**Kick-off: folding hexacopter frame kit**

A national training agency is tendering for bare hexacopter frames. Technical colleges will use them to teach drone building. Students fit the motors, speed controllers, electronics and battery, fly outdoors, fold the aircraft and carry it back. Bids are judged on price and on how cheaply a damaged frame is put right, so we need few different spares.

**Volume and cost:** 2,000 kits a year, at a production cost of €120 or less each.

**Must fit**
- Six motors on a 550 mm circle, with 254 mm propellers.
- Motors 28 mm in diameter, with the 16 × 19 mm M3 hole pattern.
- A flight controller and a power board, each on the 45 × 45 mm M3 pattern.
- A battery up to 130 × 45 × 40 mm, held by a 25 or 30 mm strap.
- A 0.4 kg camera under the nose, up to 90 mm tall.

**Targets**
- Frame mass: 1 kg at most, cover included.
- Equipment carried: 16 N in all.
- Folded, with propellers and cover off: within 700 × 300 × 200 mm.
- One person folds, unfolds and locks it without tools.
- A motor or a complete arm can be changed with ordinary hand tools.
- It stands on a 10° slope when loaded and balanced.

**Loads**
- 18 N upward at each motor.
- 240 N downward in a hard landing.
- 50 N sideways at a motor, on the landing gear, or on any fitting that stands up when the cover is off.

**Environment:** dry weather, sun, grass and dust, 0 to 40 °C. Wiring to the motors must be protected. A removable cover must keep knocks and dust off the flight controller.

Processes and suppliers are open.

## Design

Positions are in mm from the centre of the rotor circle: x to the left, y to the rear, z up from the floor.

**1. Keep the middle free for the battery**

Six arms meeting at a central hub would fill the space where the pack belongs. A 40 mm pack would then hang wholly below the hub or take the controller's place on top. I move all six arm pivots into the front half instead, at (±17, −113), (±46, −86) and (±64, −46). The arms differ in length, 174, 245 and 294 mm from pivot to rotor, but the rotors still form a regular hexagon. Neighbours stand 275 mm apart, so 254 mm propellers clear each other by 21 mm.

The tail becomes a battery bay, open below and behind. Its 52 mm mouth passes the 45 mm pack.

**2. Fold in the plane of the arms**

Arms that hang straight down when folded lose on height: even the shortest reaches 174 + 31 = 205 mm below its pivot, against a 200 mm limit. So all six swing level between two plates. The front arms turn 40° forward, the middle arms 97° forward beside them, and the rear arms 10° inward along the bay. Folded, the frame measures about 633 × 258 × 159 mm.

**3. Lock each arm with a second screw**

One pivot screw clamped hard cannot hold an arm. A 50 N knock on a rear motor gives 50 × 0.294 = 14.7 N·m. Friction on two faces at 4 mm radius would need 14.7 / (2 × 0.15 × 0.004), or about 12 kN, which is too much for an M4 screw.

A lock screw 33 mm out from the pivot turns that moment into 50 × 294 / 33 = 445 N. The 18 N lift gives 160 N at the lock screw and 142 N at the pivot.

A thumb knob tightens the lock screw from below. It runs off by hand, the screw lifts out, and the arm swings. A captive spring washer takes up a little settling, but does not lock the knob. The pivot stays in place with a light drag.

**4. Arms: stiff tube, protected where it is clamped**

The arms are 27 × 25 mm carbon tube. Aluminium tube of the same section weighs about 0.22 g/mm against 0.125. Over 1,252 mm of tube that adds about 120 g and would use up the mass margin.

At the lock hole the lift moment is 18 × 260.5 = 4,690 N·mm. The drilled section has a modulus of about 360 mm³, so the nominal stress is 13 MPa.

Screws would crush a 1 mm wall. Two aluminium bushes therefore meet inside the tube at each screw and carry the clamping force. An upright ABS insert holds them and leaves 8 mm on each side for wires. Tube, insert and bushes are bonded with epoxy. The knock puts 445 / (2 × 6 × 1) = 37 MPa on the tube's hole edges.

**5. Plates: aluminium for the price**

Carbon laminate of the same thickness would save about 80 g, but the sheet costs more and the mass limit can be met without it. The cost aim decides for 7075-T6. The bottom plate is 1.5 mm because the legs bend it; the top plate is 1 mm. Seven identical walls hold them 28 mm apart.

**6. Motor pods that stay closed**

Each pod is two moulded shells around the tube's end. The motor sits on the upper shell's floor. Slots 6.2 mm wide in the lower floor pass its M3 screws and their key, so a motor is changed with the pod shut. All six pods are alike, which keeps the spares list short.

**7. Landing gear around camera and knobs**

Each leg is one PA6-GF30 moulding: pad, two struts and skid. The bottom plate stands 112 mm up, and the front pivot screws end at 102.5 mm, above a 90 mm camera. The front knobs hang lower, to 93 mm, but stand 64 mm apart, so the camera fits between them. The skids' flat soles reach 65 mm ahead of centre and 33 mm behind. On a 10° slope, a centre of mass at arm height shifts 127.5 × tan 10° = 22 mm.

**8. A cover without extra fasteners**

The canopy snaps over two steel posts, which are also the nuts of the rear pivots. Foam pads under its tail press its front arches onto the front tubes, so it does not rattle.

Its nose is waisted at the front arms. A full nose, 108 mm wide at y = −152, would reach 7 mm into the front propeller circles, where a low motor or a bending blade could strike it. At 83 mm it stays about 1.8 mm outside both circles and still clears the top plate's front corners by about 1 mm.

**Wiring**

Motor leads leave the well through a window, run down the tube past the insert and come out between the plates, where the speed controllers go. The flight controller sits on the top plate over the centre cross, the power board on the bottom plate. The controller's two rear screws come fitted, heads down. Their nuts come off and go back on over the board, with 10.3 mm of screw for the board and its spacers.

**Making, at 2,000 kits a year**
- Plates: routed from sheet and anodised, so outline changes need no press tool.
- Pod shells, walls and legs: injection moulded in PA6-GF30, with draft and cored thick places.
- Inserts: moulded in ABS, holes drilled to size in a jig.
- Bushes and knobs: turned in 6061-T6 and anodised; the knobs' flutes are milled.
- Posts: turned in 42CrMo4, hexagon milled.
- Canopy: vacuum-formed ASA, trimmed and drilled. This avoids a large injection mould.
- Bought: cut and drilled carbon tubes, screws, nuts, washers, grommets and foam pads.

**Assembly**
1. Bond insert and bushes into each tube, in a jig that sets the flanges 28 mm apart.
2. Close the pod shells on the tube with seven M2.5 screws.
3. Screw the walls to the bottom plate, then bolt on the legs.
4. Screw on the top plate. Its 8.5 mm holes let a socket reach the leg nuts later. Put in the two controller screws from below and fit their nuts, which are the same as on the legs.
5. Slide in each arm and pin it with lock and pivot screws; the rear pivot screws come from below, into the posts.
6. Fit the pivot washers and nuts, then the knobs, the rear two last.
7. Fit grommets and pads to the canopy and snap it on.

To change an arm, unplug its leads, take out its two screws and slide it out. The foremost wall on each side of the bay has one screw under a leg pad, so to change that wall the leg comes off first.

**Check against the brief**
- Rotor circle, motor and board patterns: met, with 550 mm, slots that take screws at 8 and 9.5 mm radius, and 45 mm squares. The 28 mm motor has a 32 mm well.
- Propellers: they clear each other by 21 mm, and the canopy by about 1.8 mm in plan. This gap and the height over the canopy's edge to be tested with each motor.
- Battery: met, 52 mm mouth for a 45 mm pack, open behind and below for its length and height, with 32 mm slots for the strap. The flight controller's two rear holes lie over the pack. A screw end pressed into a lithium pack can start a fire, so the kit brings two M3 screws here that go in from below. Only their heads, 1.65 mm high, face the pack, which needs a pad there; the kit lacks one and must include it.
- Camera: met, 102 mm of height, for one up to 40 mm wide between the front knobs, which leaves 12 mm on each side for fingers.
- Mass: planned at 0.8 kg; a first sum of all pieces comes nearer 0.9 kg. To be weighed against 1 kg.
- Equipment, 16 N: to be tested together with the landing case, which is fifteen times greater.
- Folded size: met, 633 × 258 × 159 mm bare. The motor seats are 132 mm up, so motors may stand 67 mm above them.
- Folding without tools: not shown yet. Only friction or a thumb keeps the lock screw's round head from turning with the knob, and the rear knobs barely pass the legs. If the head turns in trials, it needs a grip. Six screws and six knobs are then loose and need a pouch.
- Motor and arm changes: met, with 2 and 2.5 mm keys and a 7 mm socket.
- Slope: met, 22 mm shift against 33 mm of sole, if the load is balanced over the cross.
- Lift, 18 N: met in the tube, 13 MPa nominal and about 65 MPa at the hole's edge with a notch factor of 5, as woven carbon can reach along its fibres, against some 300 MPa or more for such a laminate. Pod shells, bonded roots and plates to be tested.
- Landing, 240 N: to be tested. The bottom plate is estimated at 280 MPa, against about 500 MPa at yield.
- Knocks, 50 N: met in the post's neck, 165 MPa against about 400 MPa at yield even unhardened. The controller screws stand 15 mm above the plate: 50 × 15 / 1.34 = 560 MPa in the thread's core, against 900 MPa at yield in class 10.9, so met there too. The seats of post and controller screws on the plate, arm and skid to be tested.
- Motor wiring: met, inside pod and tube as far as the plates.
- Cover against knocks and dust, sun and temperature: to be tested. The top plate's windows let dust in from below and must be covered.
- Cost: not costed; parts, tooling and labour must be summed against €120. Aluminium plates, the formed canopy and the repeated mouldings serve it.
- Few spares: 13 kinds besides fasteners, grommets and pads, as each bonded tube fits left and right. The price of a repair is still to be worked out.

**Weak spots I accept, except where I name a change**
- Screw clearances could let a rear rotor shift about 3.4 mm either way if a knock overcomes the clamping.
- The lowest arm vibration is estimated near 85 Hz, close to hover speed, so propellers must be balanced. One chipped blade could still shake an arm or its knob loose in flight, so the arm's root must be stiffened until this frequency, measured with motors fitted, lies clear of hover speed; that may cost mass. This need is missed. The knob also needs a catch, since only friction holds it.
- The front propellers pass the canopy's nose with only about 1.8 mm to spare in plan. A canopy formed or trimmed out of true could use that up, so check gap and height with each motor type. Unless even the lowest motor lifts its blades over the nose, nose and plate corners must be cut back.
- Folded, the frame is nose-heavy and must be held or laid down.
- A rear knob coming off its screw passes the leg with about 0.5 mm to spare. A warped leg would block it, so the knob must be shortened or the strut moved.

The stiffer arm root and the knob's catch are not yet in the model that follows. How much tube, bonded joint and plates each give has to be worked out first, then which of them to thicken and at what mass. An arm shaken loose can bring down a loaded aircraft, so I hold back its release until both are in.

design.py (build123d, millimetres) builds the pieces and their assembly, and ends with product, the parts list, where each made piece names the folder of its shop programs. Its other words: bodies: what moves as one, the first standing still; joins: how the copies of a body hold; joints: a tree, each at 0 in the pose drawn; flexible: thin and springy; stops: copies that meet at the end of a range; order: each copy with the way it comes from, and how far; show: about six seconds of the product at work; beside: lies by the product; carries: the load of its use; yearly: how many are made in a year; spec: the ratings, loads, sizes and flows of such a product; tools: tool points with their payload. Part 1 of 2:

FILE: design.py
"""Folding hexacopter frame kit. The nose points to -y, the left side is +x, the rotor circle is centred on the origin."""
import functools
import math

from build123d import *


# ---------------------------------------------------------------- layout
DIAGONAL = 550
LEG_H = 112  # floor to bottom plate
TOP_T = 1
BOTTOM_T = 1.5
TUBE_D = 27  # stock carbon tube 27 x 25
TUBE_WALL = 1
FLANGE_T = 0.5  # bush flange between tube and plate
GAP = TUBE_D + 2 * FLANGE_T
DECK_Z = LEG_H + BOTTOM_T  # upper face of the bottom plate
ARM_Z = DECK_Z + GAP / 2
ROOF_Z = DECK_Z + GAP  # underside of the top plate
TOP_Z = ROOF_Z + TOP_T
PIVOTS = {"front": (17, -113), "middle": (46, -86), "rear": (64, -46)}
ROTOR_BEARINGS = {"front": -60, "middle": 0, "rear": 60}
LOCK_PITCH = 33  # pivot to lock screw
FOLDS = {"front": -40, "middle": -97, "rear": 10}  # the left arm's swing to its folded place
SWINGS = {"front": (-77.3, 40.8), "middle": (-101.9, 3.9), "rear": (-51.4, 10.4)}  # as far as it goes each way
SIDES = {"left": 1, "right": -1}
DRAFT = 1

# ---------------------------------------------------------------- plates
# Outlines are left halves: x, y and the radius at each corner.
FLANK = [(41, -147.5, 3), (53, -135, 3), (39, -118.5, 7), (51, -97.5, 10), (89, -81, 3), (83.5, -63.5, 3), (75, -63.5, 1.5),
         (85.5, 10.5, 6), (48, 38.5, 18), (47, 64, 120), (42.5, 89.5, 20), (43, 112, 100)]
TOP_OUTLINE = [(22, -131.5, 57), *FLANK, (26, 157.5, 36)]
BAY_MOUTH = 26  # half the opening between the prongs
BOTTOM_OUTLINE = [(16, -162.5, 24), (26.5, -141, 2), (30, -141, 2), (40, -149, 3), *FLANK[1:], (34, 136.5, 3), (29, 136.5, 3), (BAY_MOUTH, 127, 10),
                  (BAY_MOUTH, 72.5, 1), (28.5, 72.5, 1.2), (28.5, 42.5, 1.2), (BAY_MOUTH, 42.5, 1), (BAY_MOUTH, -6, 3)]
BOW_WINDOW = [(10, -44.5, 13), (15, -55, 3), (36.5, -55, 3), (45, -22.5, 4), (8, -36.5, 44)]
TRIANGLE_WINDOW = [(33, -68.5, 4), (9, -77, 4), (27, -95, 4)]
TAIL_WINDOW = [(7, 39.5, 1.2), (12.5, 59.5, 50), (7, 79.5, 1.2)]
BELLY_WINDOW = [(13.5, -51, 3), (43, -51, 3), (48.5, -23, 3), (13.5, -34, 3)]
ISLAND_Y, ISLAND_SLOT_R, ISLAND_SLOT = -65.5, 12, (8, 2.5)
STRAP_SLOT_X, STRAP_SLOT_Y, STRAP_SLOT = (21.5, 28.5), 59, (32, 3)  # for a 25 or 30 mm battery strap
CROSS = (7, 1.5)  # marks the centre of lift
BELLY_SLOT_Y, BELLY_SLOT = -91, (18, 4)
BOARD_PITCH = 45  # the standard 45 x 45 M3 pattern of flight controllers and power boards
POWER_BOARD_Y = -42.5  # on the bottom plate; the flight controller stands over the cross
BRACKET_HOLES = [(15.5, -21), (15.5, BELLY_SLOT_Y)]  # M2.5, for a camera bracket
WIRE_HOLE_D, WIRE_HOLES = 6, [(0, -40), (0, -142), (32, -105)]
ACCESS_D = 8.5  # lets a socket reach the leg nuts
LEAD_IN = 0.3  # on both mouths of the arm holes
M4_CLEAR, M3_CLEAR, M2_5_CLEAR = 4.2, 3.2, 2.8

# ---------------------------------------------------------------- bay walls
WALL_SPAN = 41  # between its two screws
WALL_T = 2
WALL_BOW = 2
WALL_BOSS_D = 6.4
WALL_PILOT_D = 2.2  # at half height; it widens to both ends
WALL_DRAFT = 0.6
SIDE_WALLS = [((50, -7), 100), ((43.5, 41.5), 94), ((39, 92), 100.5)]  # first screw and heading, left side
CROSS_WALL_Y = -9.5

# ---------------------------------------------------------------- arm roots
TUBE_ROOT = 9  # tube behind the pivot
# Tube, insert and four bushes are bonded with epoxy in a jig, which holds the flanges square and GAP apart.
BUSH_D, BUSH_FLANGE_D, BUSH_BORE = 6, 10, 4.2
BUSH_L = TUBE_D / 2  # two meet in the middle, so that the screw clamps through metal
BOND_LINE = 0.05  # round each bush, in tube and insert
BUSH_HOLE_D = BUSH_D + 2 * BOND_LINE
INSERT_W = 9  # leaves wire passages on each side
INSERT_PROUD, INSERT_NOSE, INSERT_BOND_LINE = 2, 5, 0.1
INSERT_WALL, INSERT_WEB, INSERT_LAND = 1.5, 2, 9  # the land is solid round each bush

# ---------------------------------------------------------------- pods, about the rotor axis, x outward
POD_ROWS = [(-58, 8.5, 15), (-42, 14, 18.5), (-29, 18, 21), (-16, 22.5, 22), (-4, 25.5, 21), (7, 24.5, 18.5),
            (16, 20, 15.5), (23, 14.5, 11.5), (28.5, 8, 6.8), (31.5, 1.5, 1.5)]  # x, half width, half height
POD_WALL = 1.5
COLLAR_D, COLLAR_X = 32, -79
COLLAR_BLEND = 12  # between collar and head
COLLAR_PINCH = 0.06  # the bore closes this much under the tube
COLLAR_SLIT = 0.5  # stays open between the ears, so that their screws squeeze the tube
RELIEF_X, RELIEF_W = (-75, -48), 21  # cores the collar's crown to the wall
TUBE_END_X = -38
PEG_X, PEG_D, PEG_L, PEG_HOLE_D = -62, 3.7, 2, 4  # keeps the pod from twisting
EAR_X, EAR_Y, EAR_D, EAR_H = (-69, -46), 17.3, 8, 6
HEAD_SCREW_R, HEAD_BOSS_D = 22.5, 8.6
SEAT_Z = 3.1  # screw heads and nuts bear this far from the parting
COUNTERBORE_D, NUT_POCKET_AF = 5, 5.2
SPIGOT_D, SPIGOT_H, SPIGOT_PLAY = 5, 1.2, 0.25  # locate the halves on each other
WELL_D, FLOOR_Z, FLOOR_T = 33, 4.6, 2
SHAFT_HOLE_D, VENT_D, VENT_Y = 8, 5, 11.5
MOTOR_SLOT_R = (8, 11)  # takes the 16 x 19 mm M3 pattern of 22 mm outrunners
KEY_SLOT_R, KEY_SLOT_W, KEY_FLOOR_HOLE_D = (8, 9.5), 6.2, 6  # the lower floor passes the motor's screws, head and all, and their key
WIRE_WINDOW_X, WIRE_WINDOW_W, WIRE_WINDOW_Z = (-22, -13.5), 18, 12

# ---------------------------------------------------------------- legs (the left one)
# Rows of a strut: z, inner x, outer x, middle y, half width. The front one turns into a deep blade toward its root.
FRONT_STRUT = [(3, 93.5, 99, -36.5, 9), (8, 93.3, 99, -36.3, 6.6), (16, 92, 98, -35, 6), (32, 88, 95, -31.5, 5.4), (60, 75, 84.5, -25.8, 4.5),
               (85, 53.5, 66, -21.2, 4), (100, 36.5, 51.5, -17.6, 3.8), (109, 27, 41, -15.5, 3.8)]
REAR_STRUT = [(3, 93.5, 99, -3.5, 10), (8, 93.5, 99, -3.2, 7.8), (16, 93, 98.3, -2.6, 7.2), (32, 90.5, 96, -0.5, 6.7), (60, 81.5, 87.5, 3.3, 5.8),
              (85, 68, 75.5, 7, 5), (100, 58, 66.5, 9.3, 4.6), (109, 51, 61, 10, 4.5)]
STRUT_FLANK, STRUT_BACK = 3, 3.8  # walls round a groove that cores each strut from inside
STRUT_EDGE_R, STRUT_INNER_R, STRUT_DRAFT = 1.8, 1, 1
WEB_Z, WEB_T = 97, (3.5, 0.5)  # the struts are joined above this height; the web's thickness inward and outward of the parting
PAD_T, PAD_DRAFT = 3.5, 0.6  # the pad thickens from both edges toward the web
PAD = [(25.5, -19.8, 3), (47, -19.8, 4), (64, 3, 6), (63, 15, 6), (57, 24.5, 4), (47.5, 21, 4), (46, 10, 10), (25.5, -9, 5)]
PAD_POCKET = (6.6, 2)  # over the head of a wall screw
PAD_CORE, PAD_CORE_W = [(42, -12.5), (57, 9.5)], 5  # hollows the pad over the web
LEG_SCREWS = [(35.5, -8.5), (54.5, 18)]
SKID_X, SKID_Y, SKID_W, SKID_T = 97, (-79, 45), 15, 4
SKID_TOE, SKID_RISE, SKID_CORNER_R, SKID_CROWN = 11, (2.5, 0.5), 3.5, 5  # the rise of toe and heel
SOLE_W = 4  # flat band along the skid
SPINE_Y, SPINE_W, SPINE_H, SPINE_RUN_OUT = (-54, 16), 4, 1.5, 9  # rib along the skid's back, which the struts grow from

# ---------------------------------------------------------------- knobs and posts
KNOB_D, KNOB_H, KNOB_RIM, KNOB_DOME, KNOB_CROWN_D, KNOB_DOME_R = 16, 19, 4, 2.5, 5.5, 13
BARREL_D, BARREL_FILLET = 8, 0.5
KNOB_THREAD_L, KNOB_PILOT_L = 11, 2  # a plain mouth finds the screw before the thread starts
KNOB_SINK_D = 5
FLUTES, FLUTE_D, FLUTE_DEPTH = 8, 5, 0.9
POST_D, POST_AF, POST_HEX_H = 7.8, 7, 3.5
POST_CONE_D, POST_CONE_H, POST_NECK_D, POST_NECK_Z = (6.8, 5), 9, 2.5, 9.7
POST_BALL_D, POST_H = 3.5, 16.5  # the neck under the ball is a little shorter than the grommet, and squeezes it
POST_THREAD_L, POST_HOLE_L = 6.2, 7.3  # tapped well past the pivot screw's tip, so that the post seats on the plate
M4, M4_PITCH, M4_CORE = 4, 0.7, 3.3
EDGE = 0.3  # chamfer on turned edges

# ---------------------------------------------------------------- canopy, in the frame's coordinates as fitted
CANOPY_T = 0.65
CANOPY_Z = 118  # lower edge of the nose
# y, half width, shoulder z, deck z, half width of the hump, crown z; the nose is waisted to pass between the front propellers and the top plate's corners
CANOPY_ROWS = [(-180, 7, 119.3, 120.3, 2.5, 120.5), (-177, 18.5, 125, 131, 6, 131.3), (-169.5, 26, 133, 143, 11, 143.7), (-152, 39, 146, 154, 20, 156),
               (-141.5, 49.5, 147, 155.2, 26, 160), (-131, 62.5, 147, 156, 33, 164), (-108, 81, 147.5, 155, 45, 169), (-84, 91, 149.5, 154.5, 50, 171.5), (-50, 93, 149.5, 155, 50, 172),
               (-20, 92, 149.5, 155, 46, 170.5), (8, 89.5, 149.5, 154.5, 36, 167.5), (24, 75, 149.5, 154, 28, 165.5), (42, 55, 149.5, 153.5, 23, 163.5),
               (65, 50, 149, 152.5, 21, 162), (92, 46.5, 148.5, 151.5, 20, 161), (120, 43.5, 148.5, 151, 17, 158.5), (141, 35.5, 148, 150.5, 11, 153),
               (154, 23, 147, 149, 8, 149.3), (160, 11, 143, 144.5, 4, 144.7), (162, 5, 119.5, 120.3, 2, 120.5)]
CANOPY_DRAFT = 5
NOTCH_R = 16  # arches over the front and middle tubes
NOTCH_DROP = {"front": NOTCH_R - TUBE_D / 2, "middle": 0}  # below the tube's axis: the front arches sit on their tubes
CANOPY_EDGE_Z = 142  # behind the middle arms the edge stays above the tubes
GROMMET_WAIST_D, GROMMET_GROOVE, GROMMET_BORE, GROMMET_D, GROMMET_LIP = 4, 1, 2.5, 6, 1.5
GROMMET_HOLE_D = GROMMET_WAIST_D + 0.2  # gives the rubber room as the ball passes
# Two foam pads under the tail are squeezed by a quarter on the top plate. They rock the nose onto the front tubes, so the canopy has no play.
FOAM_AT, FOAM_D, FOAM_T = (30, 112), 10, 10
CANOPY_REST = Pos(385, -425, -CANOPY_Z) * Rot(0, 0, -48)

# ---------------------------------------------------------------- bought fasteners: thread, length, head diameter, head height, key
ARM_SCREW = (4, 40, 7.6, 2.2, 2.5)
POST_SCREW = (4, 35, 7.6, 2.2, 2.5)
WALL_SCREW = (3, 8, 5.7, 1.65, 2)
LEG_SCREW = (3, 12, 5.5, 3, 2.5)
CONTROLLER_SCREW = (3, 16, 5.7, 1.65, 2)  # goes in from below, so that its low head faces the battery
POD_SCREW = (2.5, 10, 4.5, 2.5, 2)
PIVOT_NUT, LEG_NUT, POD_NUT = (4, 7, 3.2, 5), (3, 5.5, 2.4, 4), (2.5, 5, 2, 2.75)  # thread, across flats, hexagon height, height
LEG_NUT_FLANGE = (7.5, 0.7)  # diameter and thickness
PIVOT_WASHER = (12, 4.3, 1)  # outside, bore, thickness
SPRING_WASHER = (8, 3.6, 0.5)  # 1.6 high when free, drawn pressed flat by the knob
SCREW_NECK = (3.5, 2)  # diameter and length of the lock screw's unrolled shank, which keeps the spring washer on

UP = (Align.CENTER, Align.CENTER, Align.MIN)
DOWN = (Align.CENTER, Align.CENTER, Align.MAX)
FLIP = Rot(180, 0, 0)


# ---------------------------------------------------------------- places worked out from the sizes
def polar(radius, angle, start=(0, 0)):
    return (start[0] + radius * math.cos(math.radians(angle)), start[1] + radius * math.sin(math.radians(angle)))


def both_sides(points):
    return [*points, *((-x, *rest) for x, *rest in reversed(points) if x)]


def reach(kind):
    """Pivot to rotor axis."""
    return math.dist(PIVOTS[kind], polar(DIAGONAL / 2, ROTOR_BEARINGS[kind]))


def heading(kind, side=1):
    (x0, y0), (x1, y1) = PIVOTS[kind], polar(DIAGONAL / 2, ROTOR_BEARINGS[kind])
    return math.degrees(math.atan2(y1 - y0, side * (x1 - x0)))


def arm_place(kind, side=1):
    """On the tube's axis at the pivot, x along the arm."""
    return Pos(side * PIVOTS[kind][0], PIVOTS[kind][1], ARM_Z) * Rot(0, 0, heading(kind, side))


def wall_places():
    """Middle and heading of each wall; it bows to the right of its heading."""
    left = [(*polar(WALL_SPAN / 2, angle, start), angle) for start, angle in SIDE_WALLS]
    return [*left, *((-x, y, -angle) for x, y, angle in left), (0, CROSS_WALL_Y, 0)]


WALL_HOLES = [polar(end * WALL_SPAN / 2, angle, (x, y)) for x, y, angle in wall_places() for end in (-1, 1)]
ARM_HOLES = both_sides([polar(along, heading(kind), pivot) for kind, pivot in PIVOTS.items() for along in (0, LOCK_PITCH)])
HEAD_SCREWS = [polar(HEAD_SCREW_R, angle) for angle in (0, 120, 240)]
SCREWS_DOWN = [*HEAD_SCREWS, (EAR_X[0], EAR_Y), (EAR_X[0], -EAR_Y)]  # heads in the upper shell
SCREWS_UP = [(EAR_X[1], EAR_Y), (EAR_X[1], -EAR_Y)]  # heads in the lower shell


def rounded(corners):
    """A face inside corners (x, y, radius)."""
    with BuildSketch() as sketch:
        with BuildLine():
            FilletPolyline([corner[:2] for corner in corners], radius=[corner[2] for corner in corners], close=True)
        make_face()
    return sketch.sketch


def faired(rows, count):
    """Rows at even steps on a smooth curve through the given ones, for a loft without bulges."""
    steps = [math.dist(a, b) for a, b in zip(rows, rows[1:])]
    rates = [[(v - u) / h for u, v in zip(a, b)] for a, b, h in zip(rows, rows[1:], steps)]
    slopes = [rates[0], *([(p + q) / 2 for p, q in zip(a, b)] for a, b in zip(rates, rates[1:])), rates[-1]]
    result = []
    for i in range(count):
        s, k = i * sum(steps) / (count - 1), 0
        while k < len(steps) - 1 and s > steps[k]:
            s, k = s - steps[k], k + 1
        t, h = s / steps[k], steps[k]
        result.append([(1 - t) ** 2 * ((1 + 2 * t) * a + t * h * p) + t * t * ((3 - 2 * t) * b + (t - 1) * h * q)
                       for a, b, p, q in zip(rows[k], rows[k + 1], slopes[k], slopes[k + 1])])
    return result


def slope(rows, k, column):
    """Rate of a column along the first one, at row k."""
    a, b = rows[max(k - 1, 0)], rows[min(k + 1, len(rows) - 1)]
    return (b[column] - a[column]) / (b[0] - a[0])


# ---------------------------------------------------------------- plates
def board_holes(y):
    return [(i * BOARD_PITCH / 2, y + k * BOARD_PITCH / 2) for i in (-1, 1) for k in (-1, 1)]


def top_plate_holes():
    """Diameter: places."""
    return {M3_CLEAR: WALL_HOLES + board_holes(0), M4_CLEAR: ARM_HOLES, ACCESS_D: both_sides(LEG_SCREWS)}


def bottom_plate_holes():
    return {M2_5_CLEAR: both_sides(BRACKET_HOLES), M3_CLEAR: WALL_HOLES + both_sides(LEG_SCREWS) + board_holes(POWER_BOARD_Y), M4_CLEAR: ARM_HOLES,
            WIRE_HOLE_D: both_sides(WIRE_HOLES)}


def arm_hole_mouths(plate):
    return plate.edges().filter_by(GeomType.CIRCLE).filter_by(lambda edge: math.isclose(edge.radius, M4_CLEAR / 2))


def make_top_plate():
    outline = rounded(both_sides(TOP_OUTLINE))
    windows = [rounded(both_sides(BOW_WINDOW)), rounded(both_sides(TAIL_WINDOW)), rounded(TRIANGLE_WINDOW), rounded(both_sides(TRIANGLE_WINDOW)[3:])]
    with BuildPart() as plate:
        with BuildSketch():
            add(outline)
            add(windows, mode=Mode.SUBTRACT)
            with Locations((0, ISLAND_Y)), PolarLocations(ISLAND_SLOT_R, 4):
                SlotOverall(*ISLAND_SLOT, mode=Mode.SUBTRACT)
            with Locations(both_sides([(x, STRAP_SLOT_Y) for x in STRAP_SLOT_X])):
                SlotOverall(*STRAP_SLOT, rotation=90, mode=Mode.SUBTRACT)
            for angle in (0, 90):
                SlotOverall(*CROSS, rotation=angle, mode=Mode.SUBTRACT)
        extrude(amount=TOP_T)
        for d, places in top_plate_holes().items():
            with Locations(places):
                Hole(d / 2)
        chamfer(arm_hole_mouths(plate), LEAD_IN)
    return plate.part


def make_bottom_plate():
    outline = rounded(both_sides(BOTTOM_OUTLINE))
    windows = [rounded(BELLY_WINDOW), rounded(both_sides(BELLY_WINDOW)[4:])]
    with BuildPart() as plate:
        with BuildSketch():
            add(outline)
            add(windows, mode=Mode.SUBTRACT)
            with Locations((0, BELLY_SLOT_Y)):
                SlotOverall(*BELLY_SLOT, mode=Mode.SUBTRACT)
        extrude(amount=BOTTOM_T)
        for d, places in bottom_plate_holes().items():
            with Locations(places):
                Hole(d / 2)
        chamfer(arm_hole_mouths(plate), LEAD_IN)
    return plate.part


def make_bay_wall():
    """Spacer between the plates, parted at half height."""
    end, rise = WALL_SPAN / 2, (WALL_BOSS_D - WALL_T) / 2 - EDGE
    mouth = WALL_PILOT_D / 2 + GAP / 2 * math.tan(math.radians(WALL_DRAFT))
    pilot = [(0, -GAP / 2), (mouth + EDGE, -GAP / 2), (mouth, EDGE - GAP / 2), (WALL_PILOT_D / 2, 0)]
    with BuildPart() as wall:
        with BuildSketch():
            with BuildLine(mode=Mode.PRIVATE) as bow:
                ThreePointArc((-end, -rise), (0, -rise - WALL_BOW), (end, -rise))
            SlotArc(bow.edges()[0], WALL_T)
        extrude(amount=GAP / 2, both=True, taper=WALL_DRAFT)
        with BuildSketch():
            with GridLocations(WALL_SPAN, 0, 2, 1):
                Circle(WALL_BOSS_D / 2)
        extrude(amount=GAP / 2, both=True, taper=WALL_DRAFT)
        for x in (-end, end):
            with BuildSketch(Plane.XZ):
                with Locations((x, 0)):
                    Polygon(*pilot, *((r, -z) for r, z in pilot[-2::-1]), align=None)
            revolve(axis=Axis((x, 0, 0), (0, 0, 1)), mode=Mode.SUBTRACT)
    return wall.part


# ---------------------------------------------------------------- arms
def tube_holes(kind):
    """Distance from the pivot and diameter of each cross hole."""
    return [(0, BUSH_HOLE_D), (LOCK_PITCH, BUSH_HOLE_D), (reach(kind) + PEG_X, PEG_HOLE_D)]


def tube_length(kind):
    return round(TUBE_ROOT + reach(kind) + TUBE_END_X)


def make_tube(kind):
    """Stock carbon tube, which its supplier cuts and drills in one jig."""
    with BuildPart() as tube:
        with BuildSketch(Plane.YZ.offset(-TUBE_ROOT)):
            Circle(TUBE_D / 2)
            Circle(TUBE_D / 2 - TUBE_WALL, mode=Mode.SUBTRACT)
        extrude(amount=tube_length(kind))
        for x, d in tube_holes(kind):
            with Locations((x, 0)):
                Hole(d / 2)
    return tube.part


def make_front_tube():
    return make_tube("front")


def make_middle_tube():
    return make_tube("middle")


def make_rear_tube():
    return make_tube("rear")


def insert_body():
    x0, x1, radius = -TUBE_ROOT - INSERT_PROUD, LOCK_PITCH + INSERT_NOSE, TUBE_D / 2 - TUBE_WALL - INSERT_BOND_LINE
    with BuildPart() as insert:
        with BuildSketch():
            with Locations(((x0 + x1) / 2, 0)):
                RectangleRounded(x1 - x0, INSERT_W, INSERT_WALL)
        extrude(amount=TUBE_D / 2, both=True, taper=DRAFT)
        with BuildSketch(Plane.XY):
            with BuildLine():
                Polyline((x0, 0), (x1, 0), (x1, radius - 1), (x1 - 2, radius), (x0, radius), close=True)  # with a lead-in at the nose
            make_face()
        revolve(axis=Axis.X, mode=Mode.INTERSECT)
        land = INSERT_LAND / 2
        for plane in (Plane.XY, Plane.XY.rotated((180, 0, 0))):
            with BuildSketch(plane.offset(INSERT_WEB / 2)):
                for a, b in ((x0 + INSERT_WALL, -land), (land, LOCK_PITCH - land)):
                    with Locations(((a + b) / 2, 0)):
                        RectangleRounded(b - a, INSERT_W - 2 * INSERT_WALL, 1)
            extrude(amount=radius, taper=-DRAFT / 2, mode=Mode.SUBTRACT)
    return insert.part


def make_root_insert():
    """Bonded upright in the tube, it holds the bushes and keeps the tube round"""
    body = insert_body()
    with BuildPart() as insert:
        add(body)
        with Locations((0, 0), (LOCK_PITCH, 0)):
            Hole(BUSH_HOLE_D / 2)
    return insert.part


def make_bush():
    """Bearing for an arm screw, bonded into tube and insert; its hard anodised flange rubs on the plate"""
    r, bore, flange = BUSH_D / 2, BUSH_BORE / 2, BUSH_FLANGE_D / 2
    with BuildPart() as bush:
        with BuildSketch(Plane.XZ):
            with BuildLine():
                Polyline((bore, -BUSH_L), (r - EDGE, -BUSH_L), (r, 2 * EDGE - BUSH_L), (r, 0), (flange, 0), (flange, FLANGE_T - EDGE),
                         (flange - 1, FLANGE_T), (bore + EDGE, FLANGE_T), (bore, FLANGE_T - EDGE), close=True)
            make_face()
        revolve(axis=Axis.Z)
    return bush.part


# ---------------------------------------------------------------- pods
@functools.cache
def pod_head(wall=0):
    """The teardrop above the parting; with a wall, the room inside it."""
    rows, sections = faired(POD_ROWS, 26), []
    for k, (x, w, h) in enumerate(rows):
        lean_w, lean_h = math.atan(slope(rows, k, 1)), math.atan(slope(rows, k, 2))
        x, w, h = x + wall * math.sin((lean_w + lean_h) / 2), w - wall * math.cos(lean_w), h - wall * math.cos(lean_h)
        if min(w, h) > 1:
            arch = Edge.make_spline([(x, w * math.cos(t), h * math.sin(t)) for t in (i * math.pi / 12 for i in range(13))], parameters=list(range(13)))
            sections.append(Wire([arch, Edge.make_line(arch @ 1, arch @ 0)]))
    return Solid.make_loft(sections)


@functools.cache
def pod_skin():
    head = pod_head()
    with BuildPart() as skin:
        with BuildSketch(Plane.YZ.offset(COLLAR_X)):
            Circle(COLLAR_D / 2)
        extrude(amount=WIRE_WINDOW_X[0] - COLLAR_X)
        split(bisect_by=Plane.XY)
        add(head)
        fillet(skin.edges().filter_by(GeomType.BSPLINE).filter_by(lambda edge: (edge @ 0.5).Z > TUBE_D / 2), COLLAR_BLEND)
        split(bisect_by=Plane((COLLAR_X, 0, 0), z_dir=(1, 0, -math.tan(math.radians(DRAFT)))))
        with BuildSketch():
            with Locations([(x, y) for x in EAR_X for y in (EAR_Y, -EAR_Y)]):
                Circle(EAR_D / 2)
        extrude(amount=EAR_H, taper=DRAFT)
    return skin.part


def pod_slit():
    with BuildPart() as slit:
        with BuildSketch():
            with Locations(((COLLAR_X - 5 + TUBE_END_X) / 2, 0)):
                Rectangle(TUBE_END_X + 5 - COLLAR_X, 2 * (EAR_Y + EAR_D))
        extrude(amount=COLLAR_SLIT / 2, taper=10 * DRAFT)
    return slit.part


def pod_relief():
    with BuildPart() as relief:
        with BuildSketch():
            with Locations((sum(RELIEF_X) / 2, 0)):
                RectangleRounded(RELIEF_X[1] - RELIEF_X[0], RELIEF_W, 2)
        extrude(amount=COLLAR_D / 2, taper=3 * DRAFT)
        with BuildSketch(Plane.YZ):
            Circle(COLLAR_D / 2 - POD_WALL)
        extrude(amount=COLLAR_X, mode=Mode.INTERSECT)
    return relief.part


@functools.cache
def pod_room(upper):
    """What the core forms: the hollow head, the tube's seat and the wire window."""
    head, slit, relief = pod_head(POD_WALL), pod_slit(), pod_relief()
    with BuildPart() as room:
        with BuildSketch(Plane.YZ.offset(COLLAR_X - 5)):
            Circle((TUBE_D - COLLAR_PINCH) / 2)
        extrude(amount=TUBE_END_X + 6 - COLLAR_X)
        split(bisect_by=Plane.XY)
        add([head, slit, relief])
        with BuildSketch(Plane.XY.offset(FLOOR_Z - FLOOR_T)):  # cup round the well
            Circle(WELL_D / 2 + POD_WALL - EDGE)
        extrude(amount=COLLAR_D, taper=-DRAFT, mode=Mode.SUBTRACT)
        with BuildSketch():
            with Locations(HEAD_SCREWS):
                Circle(HEAD_BOSS_D / 2)
            with PolarLocations(HEAD_SCREW_R - HEAD_BOSS_D / 2, len(HEAD_SCREWS)):  # ties each boss to the cup
                Rectangle(HEAD_BOSS_D / 2, 0.7 * HEAD_BOSS_D)
        extrude(amount=COLLAR_D, taper=-DRAFT, mode=Mode.SUBTRACT)
        with BuildSketch(Plane.XY.offset(TUBE_D / 2 - PEG_L)):
            with Locations((PEG_X, 0)):
                Circle(PEG_D / 2)
        extrude(amount=2 * PEG_L, taper=-DRAFT, mode=Mode.SUBTRACT)
        with BuildSketch():
            with Locations((sum(WIRE_WINDOW_X) / 2, 0)):
                RectangleRounded(WIRE_WINDOW_X[1] - WIRE_WINDOW_X[0], WIRE_WINDOW_W, 1)
        extrude(amount=WIRE_WINDOW_Z, taper=3 * DRAFT)
        if not upper:
            with Locations(HEAD_SCREWS):
                Cylinder((SPIGOT_D + SPIGOT_PLAY) / 2, SPIGOT_H + 0.2, align=UP)
    return room.part


@functools.cache
def pod_pockets(upper):
    """What the cavity forms: the motor well with its holes, counterbores and nut pockets."""
    heads, nuts = (SCREWS_DOWN, SCREWS_UP) if upper else (SCREWS_UP, SCREWS_DOWN)
    middle_d, slot_r, slot_w = (SHAFT_HOLE_D, MOTOR_SLOT_R, M3_CLEAR) if upper else (KEY_FLOOR_HOLE_D, KEY_SLOT_R, KEY_SLOT_W)
    with BuildPart() as pockets:
        with BuildSketch(Plane.XY.offset(FLOOR_Z)):
            Circle(WELL_D / 2 - EDGE)
        extrude(amount=COLLAR_D - FLOOR_Z, taper=-DRAFT)
        fillet(pockets.edges().sort_by(Axis.Z)[0], 1)
        with BuildSketch(Plane.XY.offset(FLOOR_Z - FLOOR_T - 1)):
            Circle(middle_d / 2)
            with GridLocations(0, 2 * VENT_Y, 1, 2):
                Circle(VENT_D / 2)
            with PolarLocations(sum(slot_r) / 2, 4, start_angle=45):
                SlotCenterToCenter(slot_r[1] - slot_r[0], slot_w)
        extrude(amount=FLOOR_T + 2, taper=-DRAFT)
        with BuildSketch(Plane.XY.offset(SEAT_Z)):
            with Locations(heads):
                Circle(COUNTERBORE_D / 2)
            for x, y in nuts:  # a flat faces the nearest wall
                with Locations((x, y)):
                    RegularPolygon(NUT_POCKET_AF / 2, 6, major_radius=False, rotation=nut_angle(x, y))
        extrude(amount=COLLAR_D - SEAT_Z, taper=-0.6 * DRAFT)
        with Locations([(x, y, -2 * SPIGOT_H) for x, y in heads + nuts]):
            Cylinder(M2_5_CLEAR / 2, SEAT_Z + 3 * SPIGOT_H, align=UP)
    return pockets.part


def nut_angle(x, y):
    return 30 if (x, y) in HEAD_SCREWS else 0


def pod_spigots():
    with BuildPart() as spigots:
        with Locations(HEAD_SCREWS):
            Cylinder(SPIGOT_D / 2, SPIGOT_H, align=DOWN)
        chamfer(spigots.edges().group_by(Axis.Z)[0], EDGE)
    return spigots.part


def make_pod_shell(upper):
    skin, room, pockets, spigots = pod_skin(), pod_room(upper), pod_pockets(upper), pod_spigots()
    with BuildPart() as shell:
        add(skin)
        add(room, mode=Mode.SUBTRACT)
        if upper:
            add(spigots)
        add(pockets, mode=Mode.SUBTRACT)
    return shell.part


def make_upper_pod_shell():
    return make_pod_shell(True)


def make_lower_pod_shell():
    return make_pod_shell(False)


# ---------------------------------------------------------------- legs
def strut_body(rows):
    """A strut lofted through level sections, widest by its outer face."""
    sections = []
    for z, x0, x1, y, b in faired(rows, 30):
        inner = b - (x1 - x0) * math.tan(math.radians(STRUT_DRAFT))
        corners = [(x0, y - inner, STRUT_INNER_R), (x1, y - b, STRUT_EDGE_R), (x1, y + b, STRUT_EDGE_R), (x0, y + inner, STRUT_INNER_R)]
        sections.append(Pos(0, 0, z) * rounded(corners).wire())
    return Solid.make_loft(sections)


def strut_groove(rows):
    rows, sections = faired(rows, 30), []
    for k, (z, x0, x1, y, b) in enumerate(rows):
        x0, x1, b = x0 - 2, x1 - STRUT_BACK * math.hypot(1, slope(rows, k, 2)), b - STRUT_FLANK
        mouth = b + (x1 - x0) * math.tan(math.radians(STRUT_DRAFT))
        sections.append(Pos(0, 0, z) * rounded([(x0, y - mouth, 0), (x1, y - b, 2 * EDGE), (x1, y + b, 2 * EDGE), (x0, y + mouth, 0)]).wire())
    return Solid.make_loft(sections)


def strut_at(rows, z):
    """A strut's row at any height."""
    rows = faired(rows, 200)
    a, b = next((a, b) for a, b in zip(rows, rows[1:]) if z <= b[0] or b is rows[-1])
    return [u + (v - u) * (z - a[0]) / (b[0] - a[0]) for u, v in zip(a, b)]


def leg_parting(z):
    """Where the mould parts at that height, from the front strut to the rear strut."""
    (_, _, front_x, front_y, front_b), (_, _, rear_x, rear_y, rear_b) = strut_at(FRONT_STRUT, z), strut_at(REAR_STRUT, z)
    return (front_x - STRUT_EDGE_R, front_y + front_b - STRUT_EDGE_R), (rear_x - STRUT_EDGE_R, rear_y - rear_b + STRUT_EDGE_R)


def leg_web():
    sections, (inward, outward) = [], WEB_T
    for i in range(5):
        z = WEB_Z + i * (LEG_H - PAD_T - WEB_Z) / 4
        (xa, ya), (xb, yb) = leg_parting(z)
        sections.append(Wire.make_polygon([(xa - inward, ya, z), (xa + outward, ya, z), (xb + outward, yb, z), (xb - inward, yb, z)]))
    return Solid.make_loft(sections)


def leg_skid():
    (y0, y1), middle = SKID_Y, SKID_T / 2
    with BuildPart() as skid:
        with BuildSketch(Plane.YZ.offset(SKID_X)):
            with BuildLine(mode=Mode.PRIVATE) as runner:
                FilletPolyline((y0 + middle, middle + SKID_RISE[0]), (y0 + SKID_TOE, middle), (y1 - SKID_TOE, middle), (y1 - middle, middle + SKID_RISE[1]), radius=2 * SKID_TOE)
            SlotArc(runner.wire(), SKID_T)
        extrude(amount=SOLE_W / 2, both=True, taper=DRAFT)
        for side in skid.faces().filter_by(Plane.YZ):
            extrude(side, amount=(SKID_W - SOLE_W) / 2, taper=SKID_CROWN)
        fillet([edge for face in skid.faces().filter_by(Plane.YZ) for edge in face.edges()], 1.2)
        with BuildSketch():
            with Locations((SKID_X, (y0 + y1) / 2)):
                RectangleRounded(SKID_W + 0.2, y1 - y0 + 0.2, SKID_CORNER_R)
        extrude(amount=2 * SKID_T, both=True, mode=Mode.INTERSECT)
        with BuildSketch(Plane.YZ.offset(SKID_X)):
            with Locations((sum(SPINE_Y) / 2, SKID_T - SPINE_H / 2)):
                Trapezoid(SPINE_Y[1] - SPINE_Y[0], 1.5 * SPINE_H, math.degrees(math.atan(1.5 * SPINE_H / SPINE_RUN_OUT)), align=(Align.CENTER, Align.MIN))
        extrude(amount=SPINE_W / 2, both=True, taper=2 * SKID_CROWN)
    return skid.part


def pad_undersides():
    """The planes of the pad's underside, inward and outward of the web."""
    inward = Plane(Pos(PAD[0][0], 0, LEG_H - PAD_T) * Rot(0, PAD_DRAFT, 0))
    front, rear = (Vector(x, y, LEG_H).project_to_plane(inward) for x, y in leg_parting(LEG_H - PAD_T))
    return inward, Plane(front, z_dir=inward.z_dir.rotate(Axis(front, rear - front), -3 * PAD_DRAFT))


def leg_pad():
    outline, depth = rounded(PAD), PAD_T + 1
    with BuildPart() as pad:
        with BuildSketch(Plane.XY.offset(LEG_H - depth)):
            add(outline)
        with BuildSketch(Plane.XY.offset(LEG_H)):
            add(outline)
            offset(amount=-depth * math.tan(math.radians(3 * DRAFT)))
        loft(ruled=True)
        for plane in pad_undersides():
            split(bisect_by=plane)
    return pad.part


def leg_screw_z(x):
    """Where a leg screw's head meets the pad."""
    return LEG_H - PAD_T - (abs(x) + LEG_SCREW[2] / 4 - PAD[0][0]) * math.tan(math.radians(PAD_DRAFT))


@functools.cache
def make_left_leg():
    struts = [strut_body(rows) for rows in (FRONT_STRUT, REAR_STRUT)]
    grooves = [strut_groove(rows) for rows in (FRONT_STRUT, REAR_STRUT)]
    web, skid, pad = leg_web(), leg_skid(), leg_pad()
    with BuildPart() as leg:
        add(struts)
        add(grooves, mode=Mode.SUBTRACT)
        add([web, skid, pad])
        with Locations((*SIDE_WALLS[0][0], LEG_H)):
            Hole(PAD_POCKET[0] / 2, PAD_POCKET[1])
        with BuildSketch(Plane.XY.offset(LEG_H)):
            with BuildLine(mode=Mode.PRIVATE) as middle:
                Line(*PAD_CORE)
            SlotArc(middle.wire(), PAD_CORE_W)
        extrude(amount=-PAD_POCKET[1], taper=3 * DRAFT, mode=Mode.SUBTRACT)
        with Locations([(x, y, LEG_H) for x, y in LEG_SCREWS]):
            Hole(M3_CLEAR / 2, PAD_T + 0.5)
    return leg.part


def make_right_leg():
    left = make_left_leg()
    with BuildPart() as leg:
        add(left)
        mirror(about=Plane.YZ, mode=Mode.REPLACE)
    return leg.part


# ---------------------------------------------------------------- knobs and posts
KNOB_BARREL_L = KNOB_H - KNOB_DOME - KNOB_RIM
FLUTE_R = KNOB_D / 2 + FLUTE_D / 2 - FLUTE_DEPTH  # circle of the flutes' centres


def make_thumb_knob():
    """Bears on z = 0, head up; drilled through and tapped M4."""
    r, barrel = KNOB_D / 2, BARREL_D / 2
    with BuildPart() as knob:
        with BuildSketch(Plane.XZ):
            with BuildLine():
                Polyline((KNOB_CROWN_D / 2, KNOB_H), (0, KNOB_H), (0, 0), (barrel - EDGE, 0), (barrel, EDGE), (barrel, KNOB_BARREL_L),
                         (r - EDGE, KNOB_BARREL_L), (r, KNOB_BARREL_L + EDGE), (r, KNOB_H - KNOB_DOME))
                RadiusArc((KNOB_CROWN_D / 2, KNOB_H), (r, KNOB_H - KNOB_DOME), KNOB_DOME_R)
            make_face()
            fillet(vertices().filter_by(lambda v: abs(v.X - barrel) + abs(v.Y - KNOB_BARREL_L) < 0.01), BARREL_FILLET)
        revolve(axis=Axis.Z)
        with PolarLocations(FLUTE_R, FLUTES):
            Hole(FLUTE_D / 2)
        with Locations((0, 0, KNOB_H)):
            CounterSinkHole(M4_CORE / 2, KNOB_SINK_D / 2, counter_sink_angle=90)
        Cylinder(M4 / 2, KNOB_THREAD_L, align=UP, mode=Mode.SUBTRACT)
        with Locations(FLIP):
            CounterSinkHole(M4_CLEAR / 2, M4_CLEAR / 2 + EDGE, KNOB_PILOT_L, 90)
    return knob.part


def make_canopy_post():
    """Nut of the rear pivot, bearing with its whole hexagon; the canopy's grommet snaps over its ball."""
    neck, ball, centre = POST_NECK_D / 2, POST_BALL_D / 2, POST_H - POST_BALL_D / 2
    under = centre - math.sqrt(ball ** 2 - neck ** 2)
    with BuildPart() as post:
        with BuildSketch(Plane.XZ):
            with BuildLine():
                Polyline((0, POST_H), (0, POST_HOLE_L + 0.3 * M4_CORE), (M4_CORE / 2, POST_HOLE_L), (M4_CORE / 2, POST_THREAD_L), (M4 / 2, POST_THREAD_L),
                         (M4 / 2, 0), (POST_D / 2, 0), (POST_D / 2, POST_HEX_H - EDGE), (POST_CONE_D[0] / 2, POST_HEX_H), (POST_CONE_D[1] / 2, POST_CONE_H), (neck, POST_NECK_Z), (neck, under))
                ThreePointArc((neck, under), (ball, centre), (0, POST_H))
            make_face()
        revolve(axis=Axis.Z)
        with BuildSketch():
            RegularPolygon(POST_AF / 2, 6, major_radius=False)
        extrude(amount=POST_H, both=True, mode=Mode.INTERSECT)
    return post.part


# ---------------------------------------------------------------- canopy
@functools.cache
def canopy_body(wall=0):
    """The canopy as a solid that reaches below its edge; with a wall, the room inside."""
    rows, sections = faired(CANOPY_ROWS, 60), []
    knots = [0, 0, 0, *range(19), 18, 18, 18]
    for k, (y, w, shoulder, deck, hump, crown) in enumerate(rows):
        a, b = rows[max(k - 1, 0)], rows[min(k + 1, len(rows) - 1)]
        turn = math.atan2(b[1] - a[1], b[0] - a[0])
        y, w, hump = y + wall * math.sin(turn), w - wall * math.cos(turn), hump - wall / 2
        shoulder, deck, crown, base = shoulder - wall, deck - wall, crown - wall, CANOPY_Z - 4 - wall
        round_off, foot, lean = min(7, w / 5, (shoulder - base) / 3), min(7, (w - hump) / 4), math.tan(math.radians(CANOPY_DRAFT))
        half = [(w + (shoulder - base) * lean, base), (w + (shoulder - base) * lean / 2, (shoulder + base) / 2), (w + round_off * lean, shoulder - round_off), (w, shoulder),
                (w - round_off, shoulder + (deck - shoulder) / 3), (hump + 2 * foot, deck), (hump + foot * 0.7, deck), (hump, deck + (crown - deck) * 0.45),
                (hump * 0.8, deck + (crown - deck) * 0.78), (hump * 0.4, crown), (0, crown)]
        arch = Edge.make_bspline([(x, y, z) for x, z in both_sides(half)], knots, 3)
        sections.append(Wire([arch, Edge.make_line(arch @ 1, arch @ 0)]))
    return Solid.make_loft(sections)


def on_canopy(place, wall=0):
    """The canopy's outside over a place, z along its normal; with a wall, its inside."""
    point, normal = max(canopy_body(wall).find_intersection_points(Axis((*place, 0), (0, 0, 1))), key=lambda hit: hit[0].Z)
    return Location(Plane(point, z_dir=normal if normal.Z > 0 else -normal))


def make_canopy():
    skin, room = canopy_body(), canopy_body(CANOPY_T)
    with BuildPart() as canopy:
        add(skin)
        split(bisect_by=Plane.XY.offset(CANOPY_Z))
        add(room, mode=Mode.SUBTRACT)
        for side in SIDES.values():
            for kind, drop in NOTCH_DROP.items():
                with BuildSketch(Plane(arm_place(kind, side) * Plane.YZ.location)):
                    with Locations((0, -NOTCH_R - drop)):
                        SlotCenterToCenter(2 * NOTCH_R, 2 * NOTCH_R, rotation=90)
                extrude(amount=3 * LOCK_PITCH, mode=Mode.SUBTRACT)
        with BuildSketch(Plane.XY.offset(CANOPY_EDGE_Z)):
            far = polar(3 * LOCK_PITCH, heading("middle"), PIVOTS["middle"])
            Polygon(*both_sides([PIVOTS["middle"], far, (far[0], DIAGONAL / 2)]), align=None)
        extrude(amount=-2 * GAP, mode=Mode.SUBTRACT)
        with Locations(both_sides([(*PIVOTS["rear"], TOP_Z)])):
            Cylinder(GROMMET_HOLE_D / 2, GAP, align=UP, mode=Mode.SUBTRACT)
    return canopy.part


# ---------------------------------------------------------------- bought parts
def make_screw(size, button):
    """The head bears on z = 0."""
    d, length, head_d, head_h, key = size
    with BuildPart() as screw:
        with BuildSketch(Plane.XZ):
            with BuildLine():
                rim = head_h * (0.15 if button else 0.9)
                top = (0.4 * d if button else 0.45 * head_d, head_h)
                Polyline(top, (0, head_h), (0, -length), (0.38 * d, -length), (d / 2, 0.12 * d - length), (d / 2, 0), (head_d / 2, 0), (head_d / 2, rim))
                RadiusArc(top, (head_d / 2, rim), d)
            make_face()
        revolve(axis=Axis.Z)
        with BuildSketch(Plane.XY.offset(head_h)):
            RegularPolygon(key / 2, 6, major_radius=False)
        extrude(amount=-0.55 * head_h, mode=Mode.SUBTRACT)
    return screw.part


def make_nut(size):
    d, across, hexagon_h, height = size
    with BuildPart() as nut:
        with BuildSketch():
            RegularPolygon(across / 2, 6, major_radius=False)
        extrude(amount=hexagon_h)
        Cylinder(0.47 * across, height, align=UP)
        Hole(d / 2)
    return nut.part


def make_leg_nut():
    plain, (flange_d, flange_t) = make_nut(LEG_NUT), LEG_NUT_FLANGE
    with BuildPart() as nut:
        Cylinder(flange_d / 2, flange_t, align=UP)
        with Locations((0, 0, flange_t)):
            add(plain)
        Hole(LEG_NUT[0] / 2)
    return nut.part


def make_lock_screw():
    """Its thread is rolled after the spring washer is put on."""
    plain, (neck_d, neck_l) = make_screw(ARM_SCREW, True), SCREW_NECK
    with BuildPart() as screw:
        add(plain)
        with BuildSketch():
            Circle(ARM_SCREW[0] / 2)
            Circle(neck_d / 2, mode=Mode.SUBTRACT)
        extrude(amount=-neck_l, mode=Mode.SUBTRACT)
    return screw.part


def make_washer(size):
    outside, bore, thickness = size
    with BuildPart() as washer:
        Cylinder(outside / 2, thickness, align=UP)
        Hole(bore / 2)
    return washer.part


def make_foam_pad():
    """Its sticky face is z = 0"""
    with BuildPart() as pad:
        Cylinder(FOAM_D / 2, FOAM_T, align=DOWN)
    return pad.part


def make_grommet():
    """The canopy's outside lies on z = 0"""
    with BuildPart() as grommet:
        with Locations((0, 0, GROMMET_LIP / 2), (0, 0, -GROMMET_GROOVE - GROMMET_LIP / 2)):
            Cylinder(GROMMET_D / 2, GROMMET_LIP)
        fillet(grommet.edges().filter_by(GeomType.CIRCLE), 0.4 * GROMMET_LIP)
        Cylinder(GROMMET_WAIST_D / 2, GROMMET_GROOVE, align=DOWN)
        Hole(GROMMET_BORE / 2)
    return grommet.part

# ---------------------------------------------------------------- assembly
ARMS = [(kind, name, side) for kind in PIVOTS for name, side in SIDES.items()]
roots = [arm_place(kind, side) for kind, _, side in ARMS]
locks = [root * Pos(LOCK_PITCH, 0, 0) for root in roots]
pods = [root * Pos(reach(kind), 0, 0) for root, (kind, _, _) in zip(roots, ARMS)]
ABOVE, BELOW = Pos(0, 0, TOP_Z - ARM_Z), Pos(0, 0, LEG_H - ARM_Z) * FLIP
over_battery = [(x, y) for x, y in board_holes(0) if y > 0]  # the flight controller's rear holes

if __name__ == "__main__":
    front_tube, middle_tube, rear_tube = make_front_tube(), make_middle_tube(), make_rear_tube()
    wall, insert, bush = make_bay_wall(), make_root_insert(), make_bush()
    upper_shell, lower_shell = make_upper_pod_shell(), make_lower_pod_shell()
    knob, post, lock_screw, grommet, foam_pad = make_thumb_knob(), make_canopy_post(), make_lock_screw(), make_grommet(), make_foam_pad()
    pivot_washer, spring_washer = make_washer(PIVOT_WASHER), make_washer(SPRING_WASHER)
    arm_screw, post_screw, wall_screw, controller_screw = (make_screw(size, True) for size in (ARM_SCREW, POST_SCREW, WALL_SCREW, CONTROLLER_SCREW))
    leg_screw, pod_screw = make_screw(LEG_SCREW, False), make_screw(POD_SCREW, False)
    pivot_nut, leg_nut, pod_nut = make_nut(PIVOT_NUT), make_leg_nut(), make_nut(POD_NUT)
    nut_seats = [Pos(x, y, -way * SEAT_Z) * Rot(90 + 90 * way, 0, nut_angle(x, y)) for way, places in ((1, SCREWS_DOWN), (-1, SCREWS_UP)) for x, y in places]
    assembly = Compound(children=[
        Pos(0, 0, LEG_H) * make_bottom_plate(),  # Bottom plate-1
        Pos(0, 0, ROOF_Z) * make_top_plate(),  # Top plate-1
        *[Pos(x, y, ARM_Z) * Rot(0, 0, angle) * wall for x, y, angle in wall_places()],  # Bay wall
        *[Pos(x, y, LEG_H) * FLIP * wall_screw for x, y in WALL_HOLES],  # Wall screw
        *[Pos(x, y, TOP_Z) * wall_screw for x, y in WALL_HOLES],  # Wall screw
        Pos(0, 0, 0) * make_left_leg(),  # Left leg-1
        Pos(0, 0, 0) * make_right_leg(),  # Right leg-1
        *[Pos(x, y, leg_screw_z(x)) * FLIP * leg_screw for x, y in both_sides(LEG_SCREWS)],  # Leg screw
        *[Pos(x, y, DECK_Z) * leg_nut for x, y in both_sides(LEG_SCREWS)],  # Leg nut
        *[Pos(x, y, TOP_Z) * leg_nut for x, y in over_battery],  # Leg nut
        *[Pos(x, y, ROOF_Z) * FLIP * controller_screw for x, y in over_battery],  # Controller screw
        *[root * front_tube for root in roots[0:2]],  # Front tube
        *[root * middle_tube for root in roots[2:4]],  # Middle tube
        *[root * rear_tube for root in roots[4:6]],  # Rear tube
        *[root * insert for root in roots],  # Root insert
        *[root * turn * Pos(x, 0, TUBE_D / 2) * bush for root in roots for turn in (Rot(0, 0, 0), FLIP) for x in (0, LOCK_PITCH)],  # Bush
        *[pod * upper_shell for pod in pods],  # Upper pod shell
        *[pod * FLIP * lower_shell for pod in pods],  # Lower pod shell
        *[pod * Pos(x, y, SEAT_Z) * pod_screw for pod in pods for x, y in SCREWS_DOWN],  # Pod screw
        *[pod * Pos(x, y, -SEAT_Z) * FLIP * pod_screw for pod in pods for x, y in SCREWS_UP],  # Collar screw
        *[pod * seat * pod_nut for pod in pods for seat in nut_seats],  # Pod nut
        *[root * ABOVE * arm_screw for root in roots[:4]],  # Pivot screw
        *[root * BELOW * pivot_washer for root in roots[:4]],  # Pivot washer
        *[root * BELOW * Pos(0, 0, PIVOT_WASHER[2]) * pivot_nut for root in roots[:4]],  # Pivot nut
        *[root * BELOW * post_screw for root in roots[4:]],  # Rear pivot screw
        *[root * ABOVE * post for root in roots[4:]],  # Canopy post
        *[lock * ABOVE * Pos(0, 0, SPRING_WASHER[2]) * lock_screw for lock in locks],  # Lock screw
        *[lock * ABOVE * spring_washer for lock in locks],  # Spring washer
        *[lock * BELOW * knob for lock in locks],  # Thumb knob
        CANOPY_REST * make_canopy(),  # Canopy-1
        *[CANOPY_REST * Pos(on_canopy(place).position) * grommet for place in both_sides([PIVOTS["rear"]])],  # Grommet
        *[CANOPY_REST * on_canopy(place, CANOPY_T) * foam_pad for place in both_sides([FOAM_AT])],  # Foam pad
    ])


# ---------------------------------------------------------------- product
def copies(piece, count, group=0):
    """Names of the copies of a piece in the group'th set of that count."""
    return [f"{piece}-{group * count + k + 1}" for k in range(count)]


def at(place):
    return [round(v, 3) for v in place.position]


Z, MINUS_Z = [0, 0, 1], [0, 0, -1]
LOCK_PROUD = ARM_SCREW[1] - SPRING_WASHER[2] - (TOP_Z - LEG_H)  # of the lock screw, under the bottom plate
KNOB_OFF = 360 * math.ceil(LOCK_PROUD / M4_PITCH)  # turned this far, the knob is off its screw
KNOB_DROP = KNOB_OFF / 360 * M4_PITCH  # the rear knobs have this much room above the legs
LOCK_OUT = 360 * math.ceil((ARM_SCREW[1] + 2) / M4_PITCH)  # the screw is then drawn clear of the top plate
THRUST = 18
EQUIPMENT = 16  # N of drive, battery and camera, for 2.4 kg in all
LANDING, KNOCK = 240, 50  # N of a hard landing, 10 g; N of a hand or a knock
# The kit is sold bare: its owner fits motors, leads and boards, so the only axes are moved by hand.
bodies, joints, stops, joins, arm_steps = {"frame": []}, [], [], [], []
for i, (kind, name, side) in enumerate(ARMS):
    arm, tube_copy, n = f"{kind} {name}", f"{kind.capitalize()} tube-{i % 2 + 1}", i + 1
    bushes, nuts = copies("Bush", 4, i), copies("Pod nut", 7, i)
    outward = [*polar(1, heading(kind, side)), 0]
    steps = [{"put": [tube_copy]},
             {"put": [f"Root insert-{n}"], "from": [-v for v in outward], "travel": 60},
             {"put": bushes[:2], "from": Z, "travel": 20},
             {"put": bushes[2:], "from": MINUS_Z, "travel": 20},
             {"put": [f"Lower pod shell-{n}"], "from": MINUS_Z, "travel": 30},
             {"put": [f"Upper pod shell-{n}"], "from": Z, "travel": 30},
             {"put": nuts[:5], "from": MINUS_Z, "travel": 25},
             {"put": copies("Pod screw", 5, i), "from": Z, "travel": 35},
             {"put": nuts[5:], "from": Z, "travel": 25},
             {"put": copies("Collar screw", 2, i), "from": MINUS_Z, "travel": 35}]
    lock = [f"Lock screw-{n}", f"Spring washer-{n}"]
    # Each arm is slid in between the plates and pinned at once: the rear ones from below, with the post as nut.
    pivot = [{"put": [f"Rear pivot screw-{i % 2 + 1}"], "from": MINUS_Z, "travel": 40}, {"put": [f"Canopy post-{i % 2 + 1}"], "from": Z, "travel": 20}]
    arm_steps += [{"group": f"{arm} arm", "steps": steps}, {"put": [f"@{arm} arm"], "from": outward, "travel": 80}, {"put": lock, "from": Z, "travel": 50},
                  *(pivot if kind == "rear" else [{"put": [f"Pivot screw-{n}"], "from": Z, "travel": 50}])]
    bodies[f"{arm} arm"] = [copy for step in steps for copy in step["put"]]
    bodies[f"{arm} lock screw"] = lock
    bodies[f"{arm} knob"] = [f"Thumb knob-{n}"]
    free = {f"{arm} lock": LOCK_OUT}
    if kind == "middle":  # it folds beside the folded front arm, with the frame in the hand: folded, it is nose-heavy
        free |= {f"front {name} lock": LOCK_OUT, f"front {name} fold": FOLDS["front"]}
    joints += [{"name": f"{arm} knob", "type": "hinge", "on": "frame", "moves": f"{arm} knob", "at": at(locks[i]), "axis": MINUS_Z,
                "holds_by": [f"Thumb knob-{n}", "Bottom plate-1"]},
               {"name": f"{arm} lock", "type": "screw", "on": f"{arm} knob", "moves": f"{arm} lock screw", "at": at(locks[i]), "axis": Z,
                "pitch": M4_PITCH, "range": [0, LOCK_OUT], "comes_out": True},
               {"name": f"{arm} fold", "type": "hinge", "on": "frame", "moves": f"{arm} arm", "at": at(roots[i]), "axis": [0, 0, side],
                "range": list(SWINGS[kind]), "after": free, "holds_by": [bushes[0], "Top plate-1"], "lifted": kind == "middle"}]
    pod_to_pod = [f"Upper pod shell-{n}", f"Upper pod shell-{n - 2}"]
    meets = {"front": ([tube_copy, f"Front tube-{2 - i % 2}"], [tube_copy, f"Middle tube-{i % 2 + 1}"]),
             "middle": (pod_to_pod, [tube_copy, f"Rear tube-{i % 2 + 1}"]),
             "rear": (pod_to_pod, [tube_copy, f"Bay wall-{i % 2 * len(SIDE_WALLS) + 1}"])}
    stops += [{"joint": f"{arm} fold", "at": end, "between": pair} for end, pair in zip(SWINGS[kind], meets[kind])]
    joins += [[f"Root insert-{n}", tube_copy, "glue"], *([bush_copy, seat, "glue"] for bush_copy in bushes for seat in (tube_copy, f"Root insert-{n}"))]

PLATE = {"material": "aluminium 7075-T6", "finish": "#333333 anodised"}
FILLED_NYLON = {"material": "PA6-GF30", "finish": "#1f1f21 plastic"}
CARBON_TUBE_GRAMS = 0.125  # a millimetre
LOCK_SCREW = {"bought": "screw and washer assembly DIN 6900-2, button head socket screw M4x40 with captive curved spring washer 8 x 0.5", "finish": "blackened steel"}


def carbon_tube(kind):
    return {"bought": f"roll-wrapped carbon tube {TUBE_D} x {TUBE_D - 2 * TUBE_WALL}, 3K twill, matt, cut to {tube_length(kind)} and cross-drilled",
            "material": "carbon fibre laminate", "finish": "#333333 plastic", "grams": round(CARBON_TUBE_GRAMS * tube_length(kind), 1)}


product = {
    "name": "Folding hexacopter frame kit, 550 mm",
    "yearly": 2000,
    "pieces": {
        "Top plate": {"folder": "top_plate", **PLATE},
        "Bottom plate": {"folder": "bottom_plate", **PLATE},
        "Bay wall": {"folder": "bay_wall", **FILLED_NYLON},
        "Left leg": {"folder": "left_leg", **FILLED_NYLON},
        "Right leg": {"folder": "right_leg", **FILLED_NYLON},
        "Root insert": {"folder": "root_insert", "material": "ABS", "finish": "#1f1f21 plastic"},
        "Upper pod shell": {"folder": "upper_pod_shell", **FILLED_NYLON},
        "Lower pod shell": {"folder": "lower_pod_shell", **FILLED_NYLON},
        "Bush": {"folder": "bush", "material": "aluminium 6061-T6", "finish": "#4a4a48 anodised"},
        "Thumb knob": {"folder": "thumb_knob", "material": "aluminium 6061-T6", "finish": "#d81e34 anodised"},
        "Canopy post": {"folder": "canopy_post", "material": "alloy steel 42CrMo4", "finish": "blackened steel"},  # its black is a passivation on zinc
        "Canopy": {"folder": "canopy", "material": "ASA", "finish": "white plastic"},
        "Front tube": carbon_tube("front"),
        "Middle tube": carbon_tube("middle"),
        "Rear tube": carbon_tube("rear"),
        "Pivot screw": {"bought": "ISO7380 M4x40", "finish": "blackened steel"},
        "Rear pivot screw": {"bought": "ISO7380 M4x35 with nylon locking patch", "finish": "blackened steel"},
        "Lock screw": {**LOCK_SCREW, "material": "steel", "grams": 3.8,
                       "threads": [{"male": True, "d": M4, "pitch": M4_PITCH, "from": [0, 0, -SCREW_NECK[1]], "to": [0, 0, -ARM_SCREW[1]]}]},
        "Spring washer": {**LOCK_SCREW, "material": "spring steel", "grams": 0.2, "flexible": True},
        "Pivot washer": {"bought": "large or penny washer ISO7093 M4, 12 x 1, zinc steel", "material": "steel", "finish": "zinc steel", "grams": 0.8},
        "Pivot nut": {"bought": "ISO10511 M4", "finish": "blackened steel"},
        "Wall screw": {"bought": "thread-forming screw for plastics 3 x 8, button head, hexagon socket 2", "material": "steel", "finish": "blackened steel", "grams": 0.6,
                       "threads": [{"male": True, "d": WALL_SCREW[0], "pitch": -1, "from": [0, 0, 0], "to": [0, 0, -WALL_SCREW[1]]}]},
        "Leg screw": {"bought": "ISO4762 M3x12", "finish": "stainless steel"},
        "Controller screw": {"bought": "ISO7380 M3x16 class 10.9", "finish": "blackened steel"},
        "Leg nut": {"bought": "flanged lock nut M3 with nylon insert, flange 7.5", "material": "steel", "finish": "blackened steel", "grams": 0.6,
                    "threads": [{"male": False, "d": LEG_NUT[0], "pitch": 0.5, "from": [0, 0, 0], "to": [0, 0, LEG_NUT_FLANGE[1] + LEG_NUT[2]]}]},
        "Pod screw": {"bought": "ISO4762 M2.5x10", "finish": "blackened steel"},
        "Collar screw": {"bought": "ISO4762 M2.5x10", "finish": "stainless steel"},
        "Pod nut": {"bought": "ISO10511 M2.5", "finish": "blackened steel"},
        "Grommet": {"bought": "rubber grommet for a 4 mm hole, 4 x 2.5, 1 mm panel", "material": "rubber", "finish": "black rubber", "grams": 0.1, "flexible": True},
        "Foam pad": {"bought": "self-adhesive pad of soft PU foam 10 x 10, 10 kPa", "material": "foam", "finish": "black foam", "grams": 0.05},
    },
    "bodies": bodies,
    "joins": [*joins, *([name, "Canopy-1", "snap"] for name in copies("Grommet", 2)), *([name, "Canopy-1", "glue"] for name in copies("Foam pad", 2))],
    "joints": joints,
    "stops": stops,
    "beside": ["Canopy-1", *copies("Grommet", 2), *copies("Foam pad", 2)],
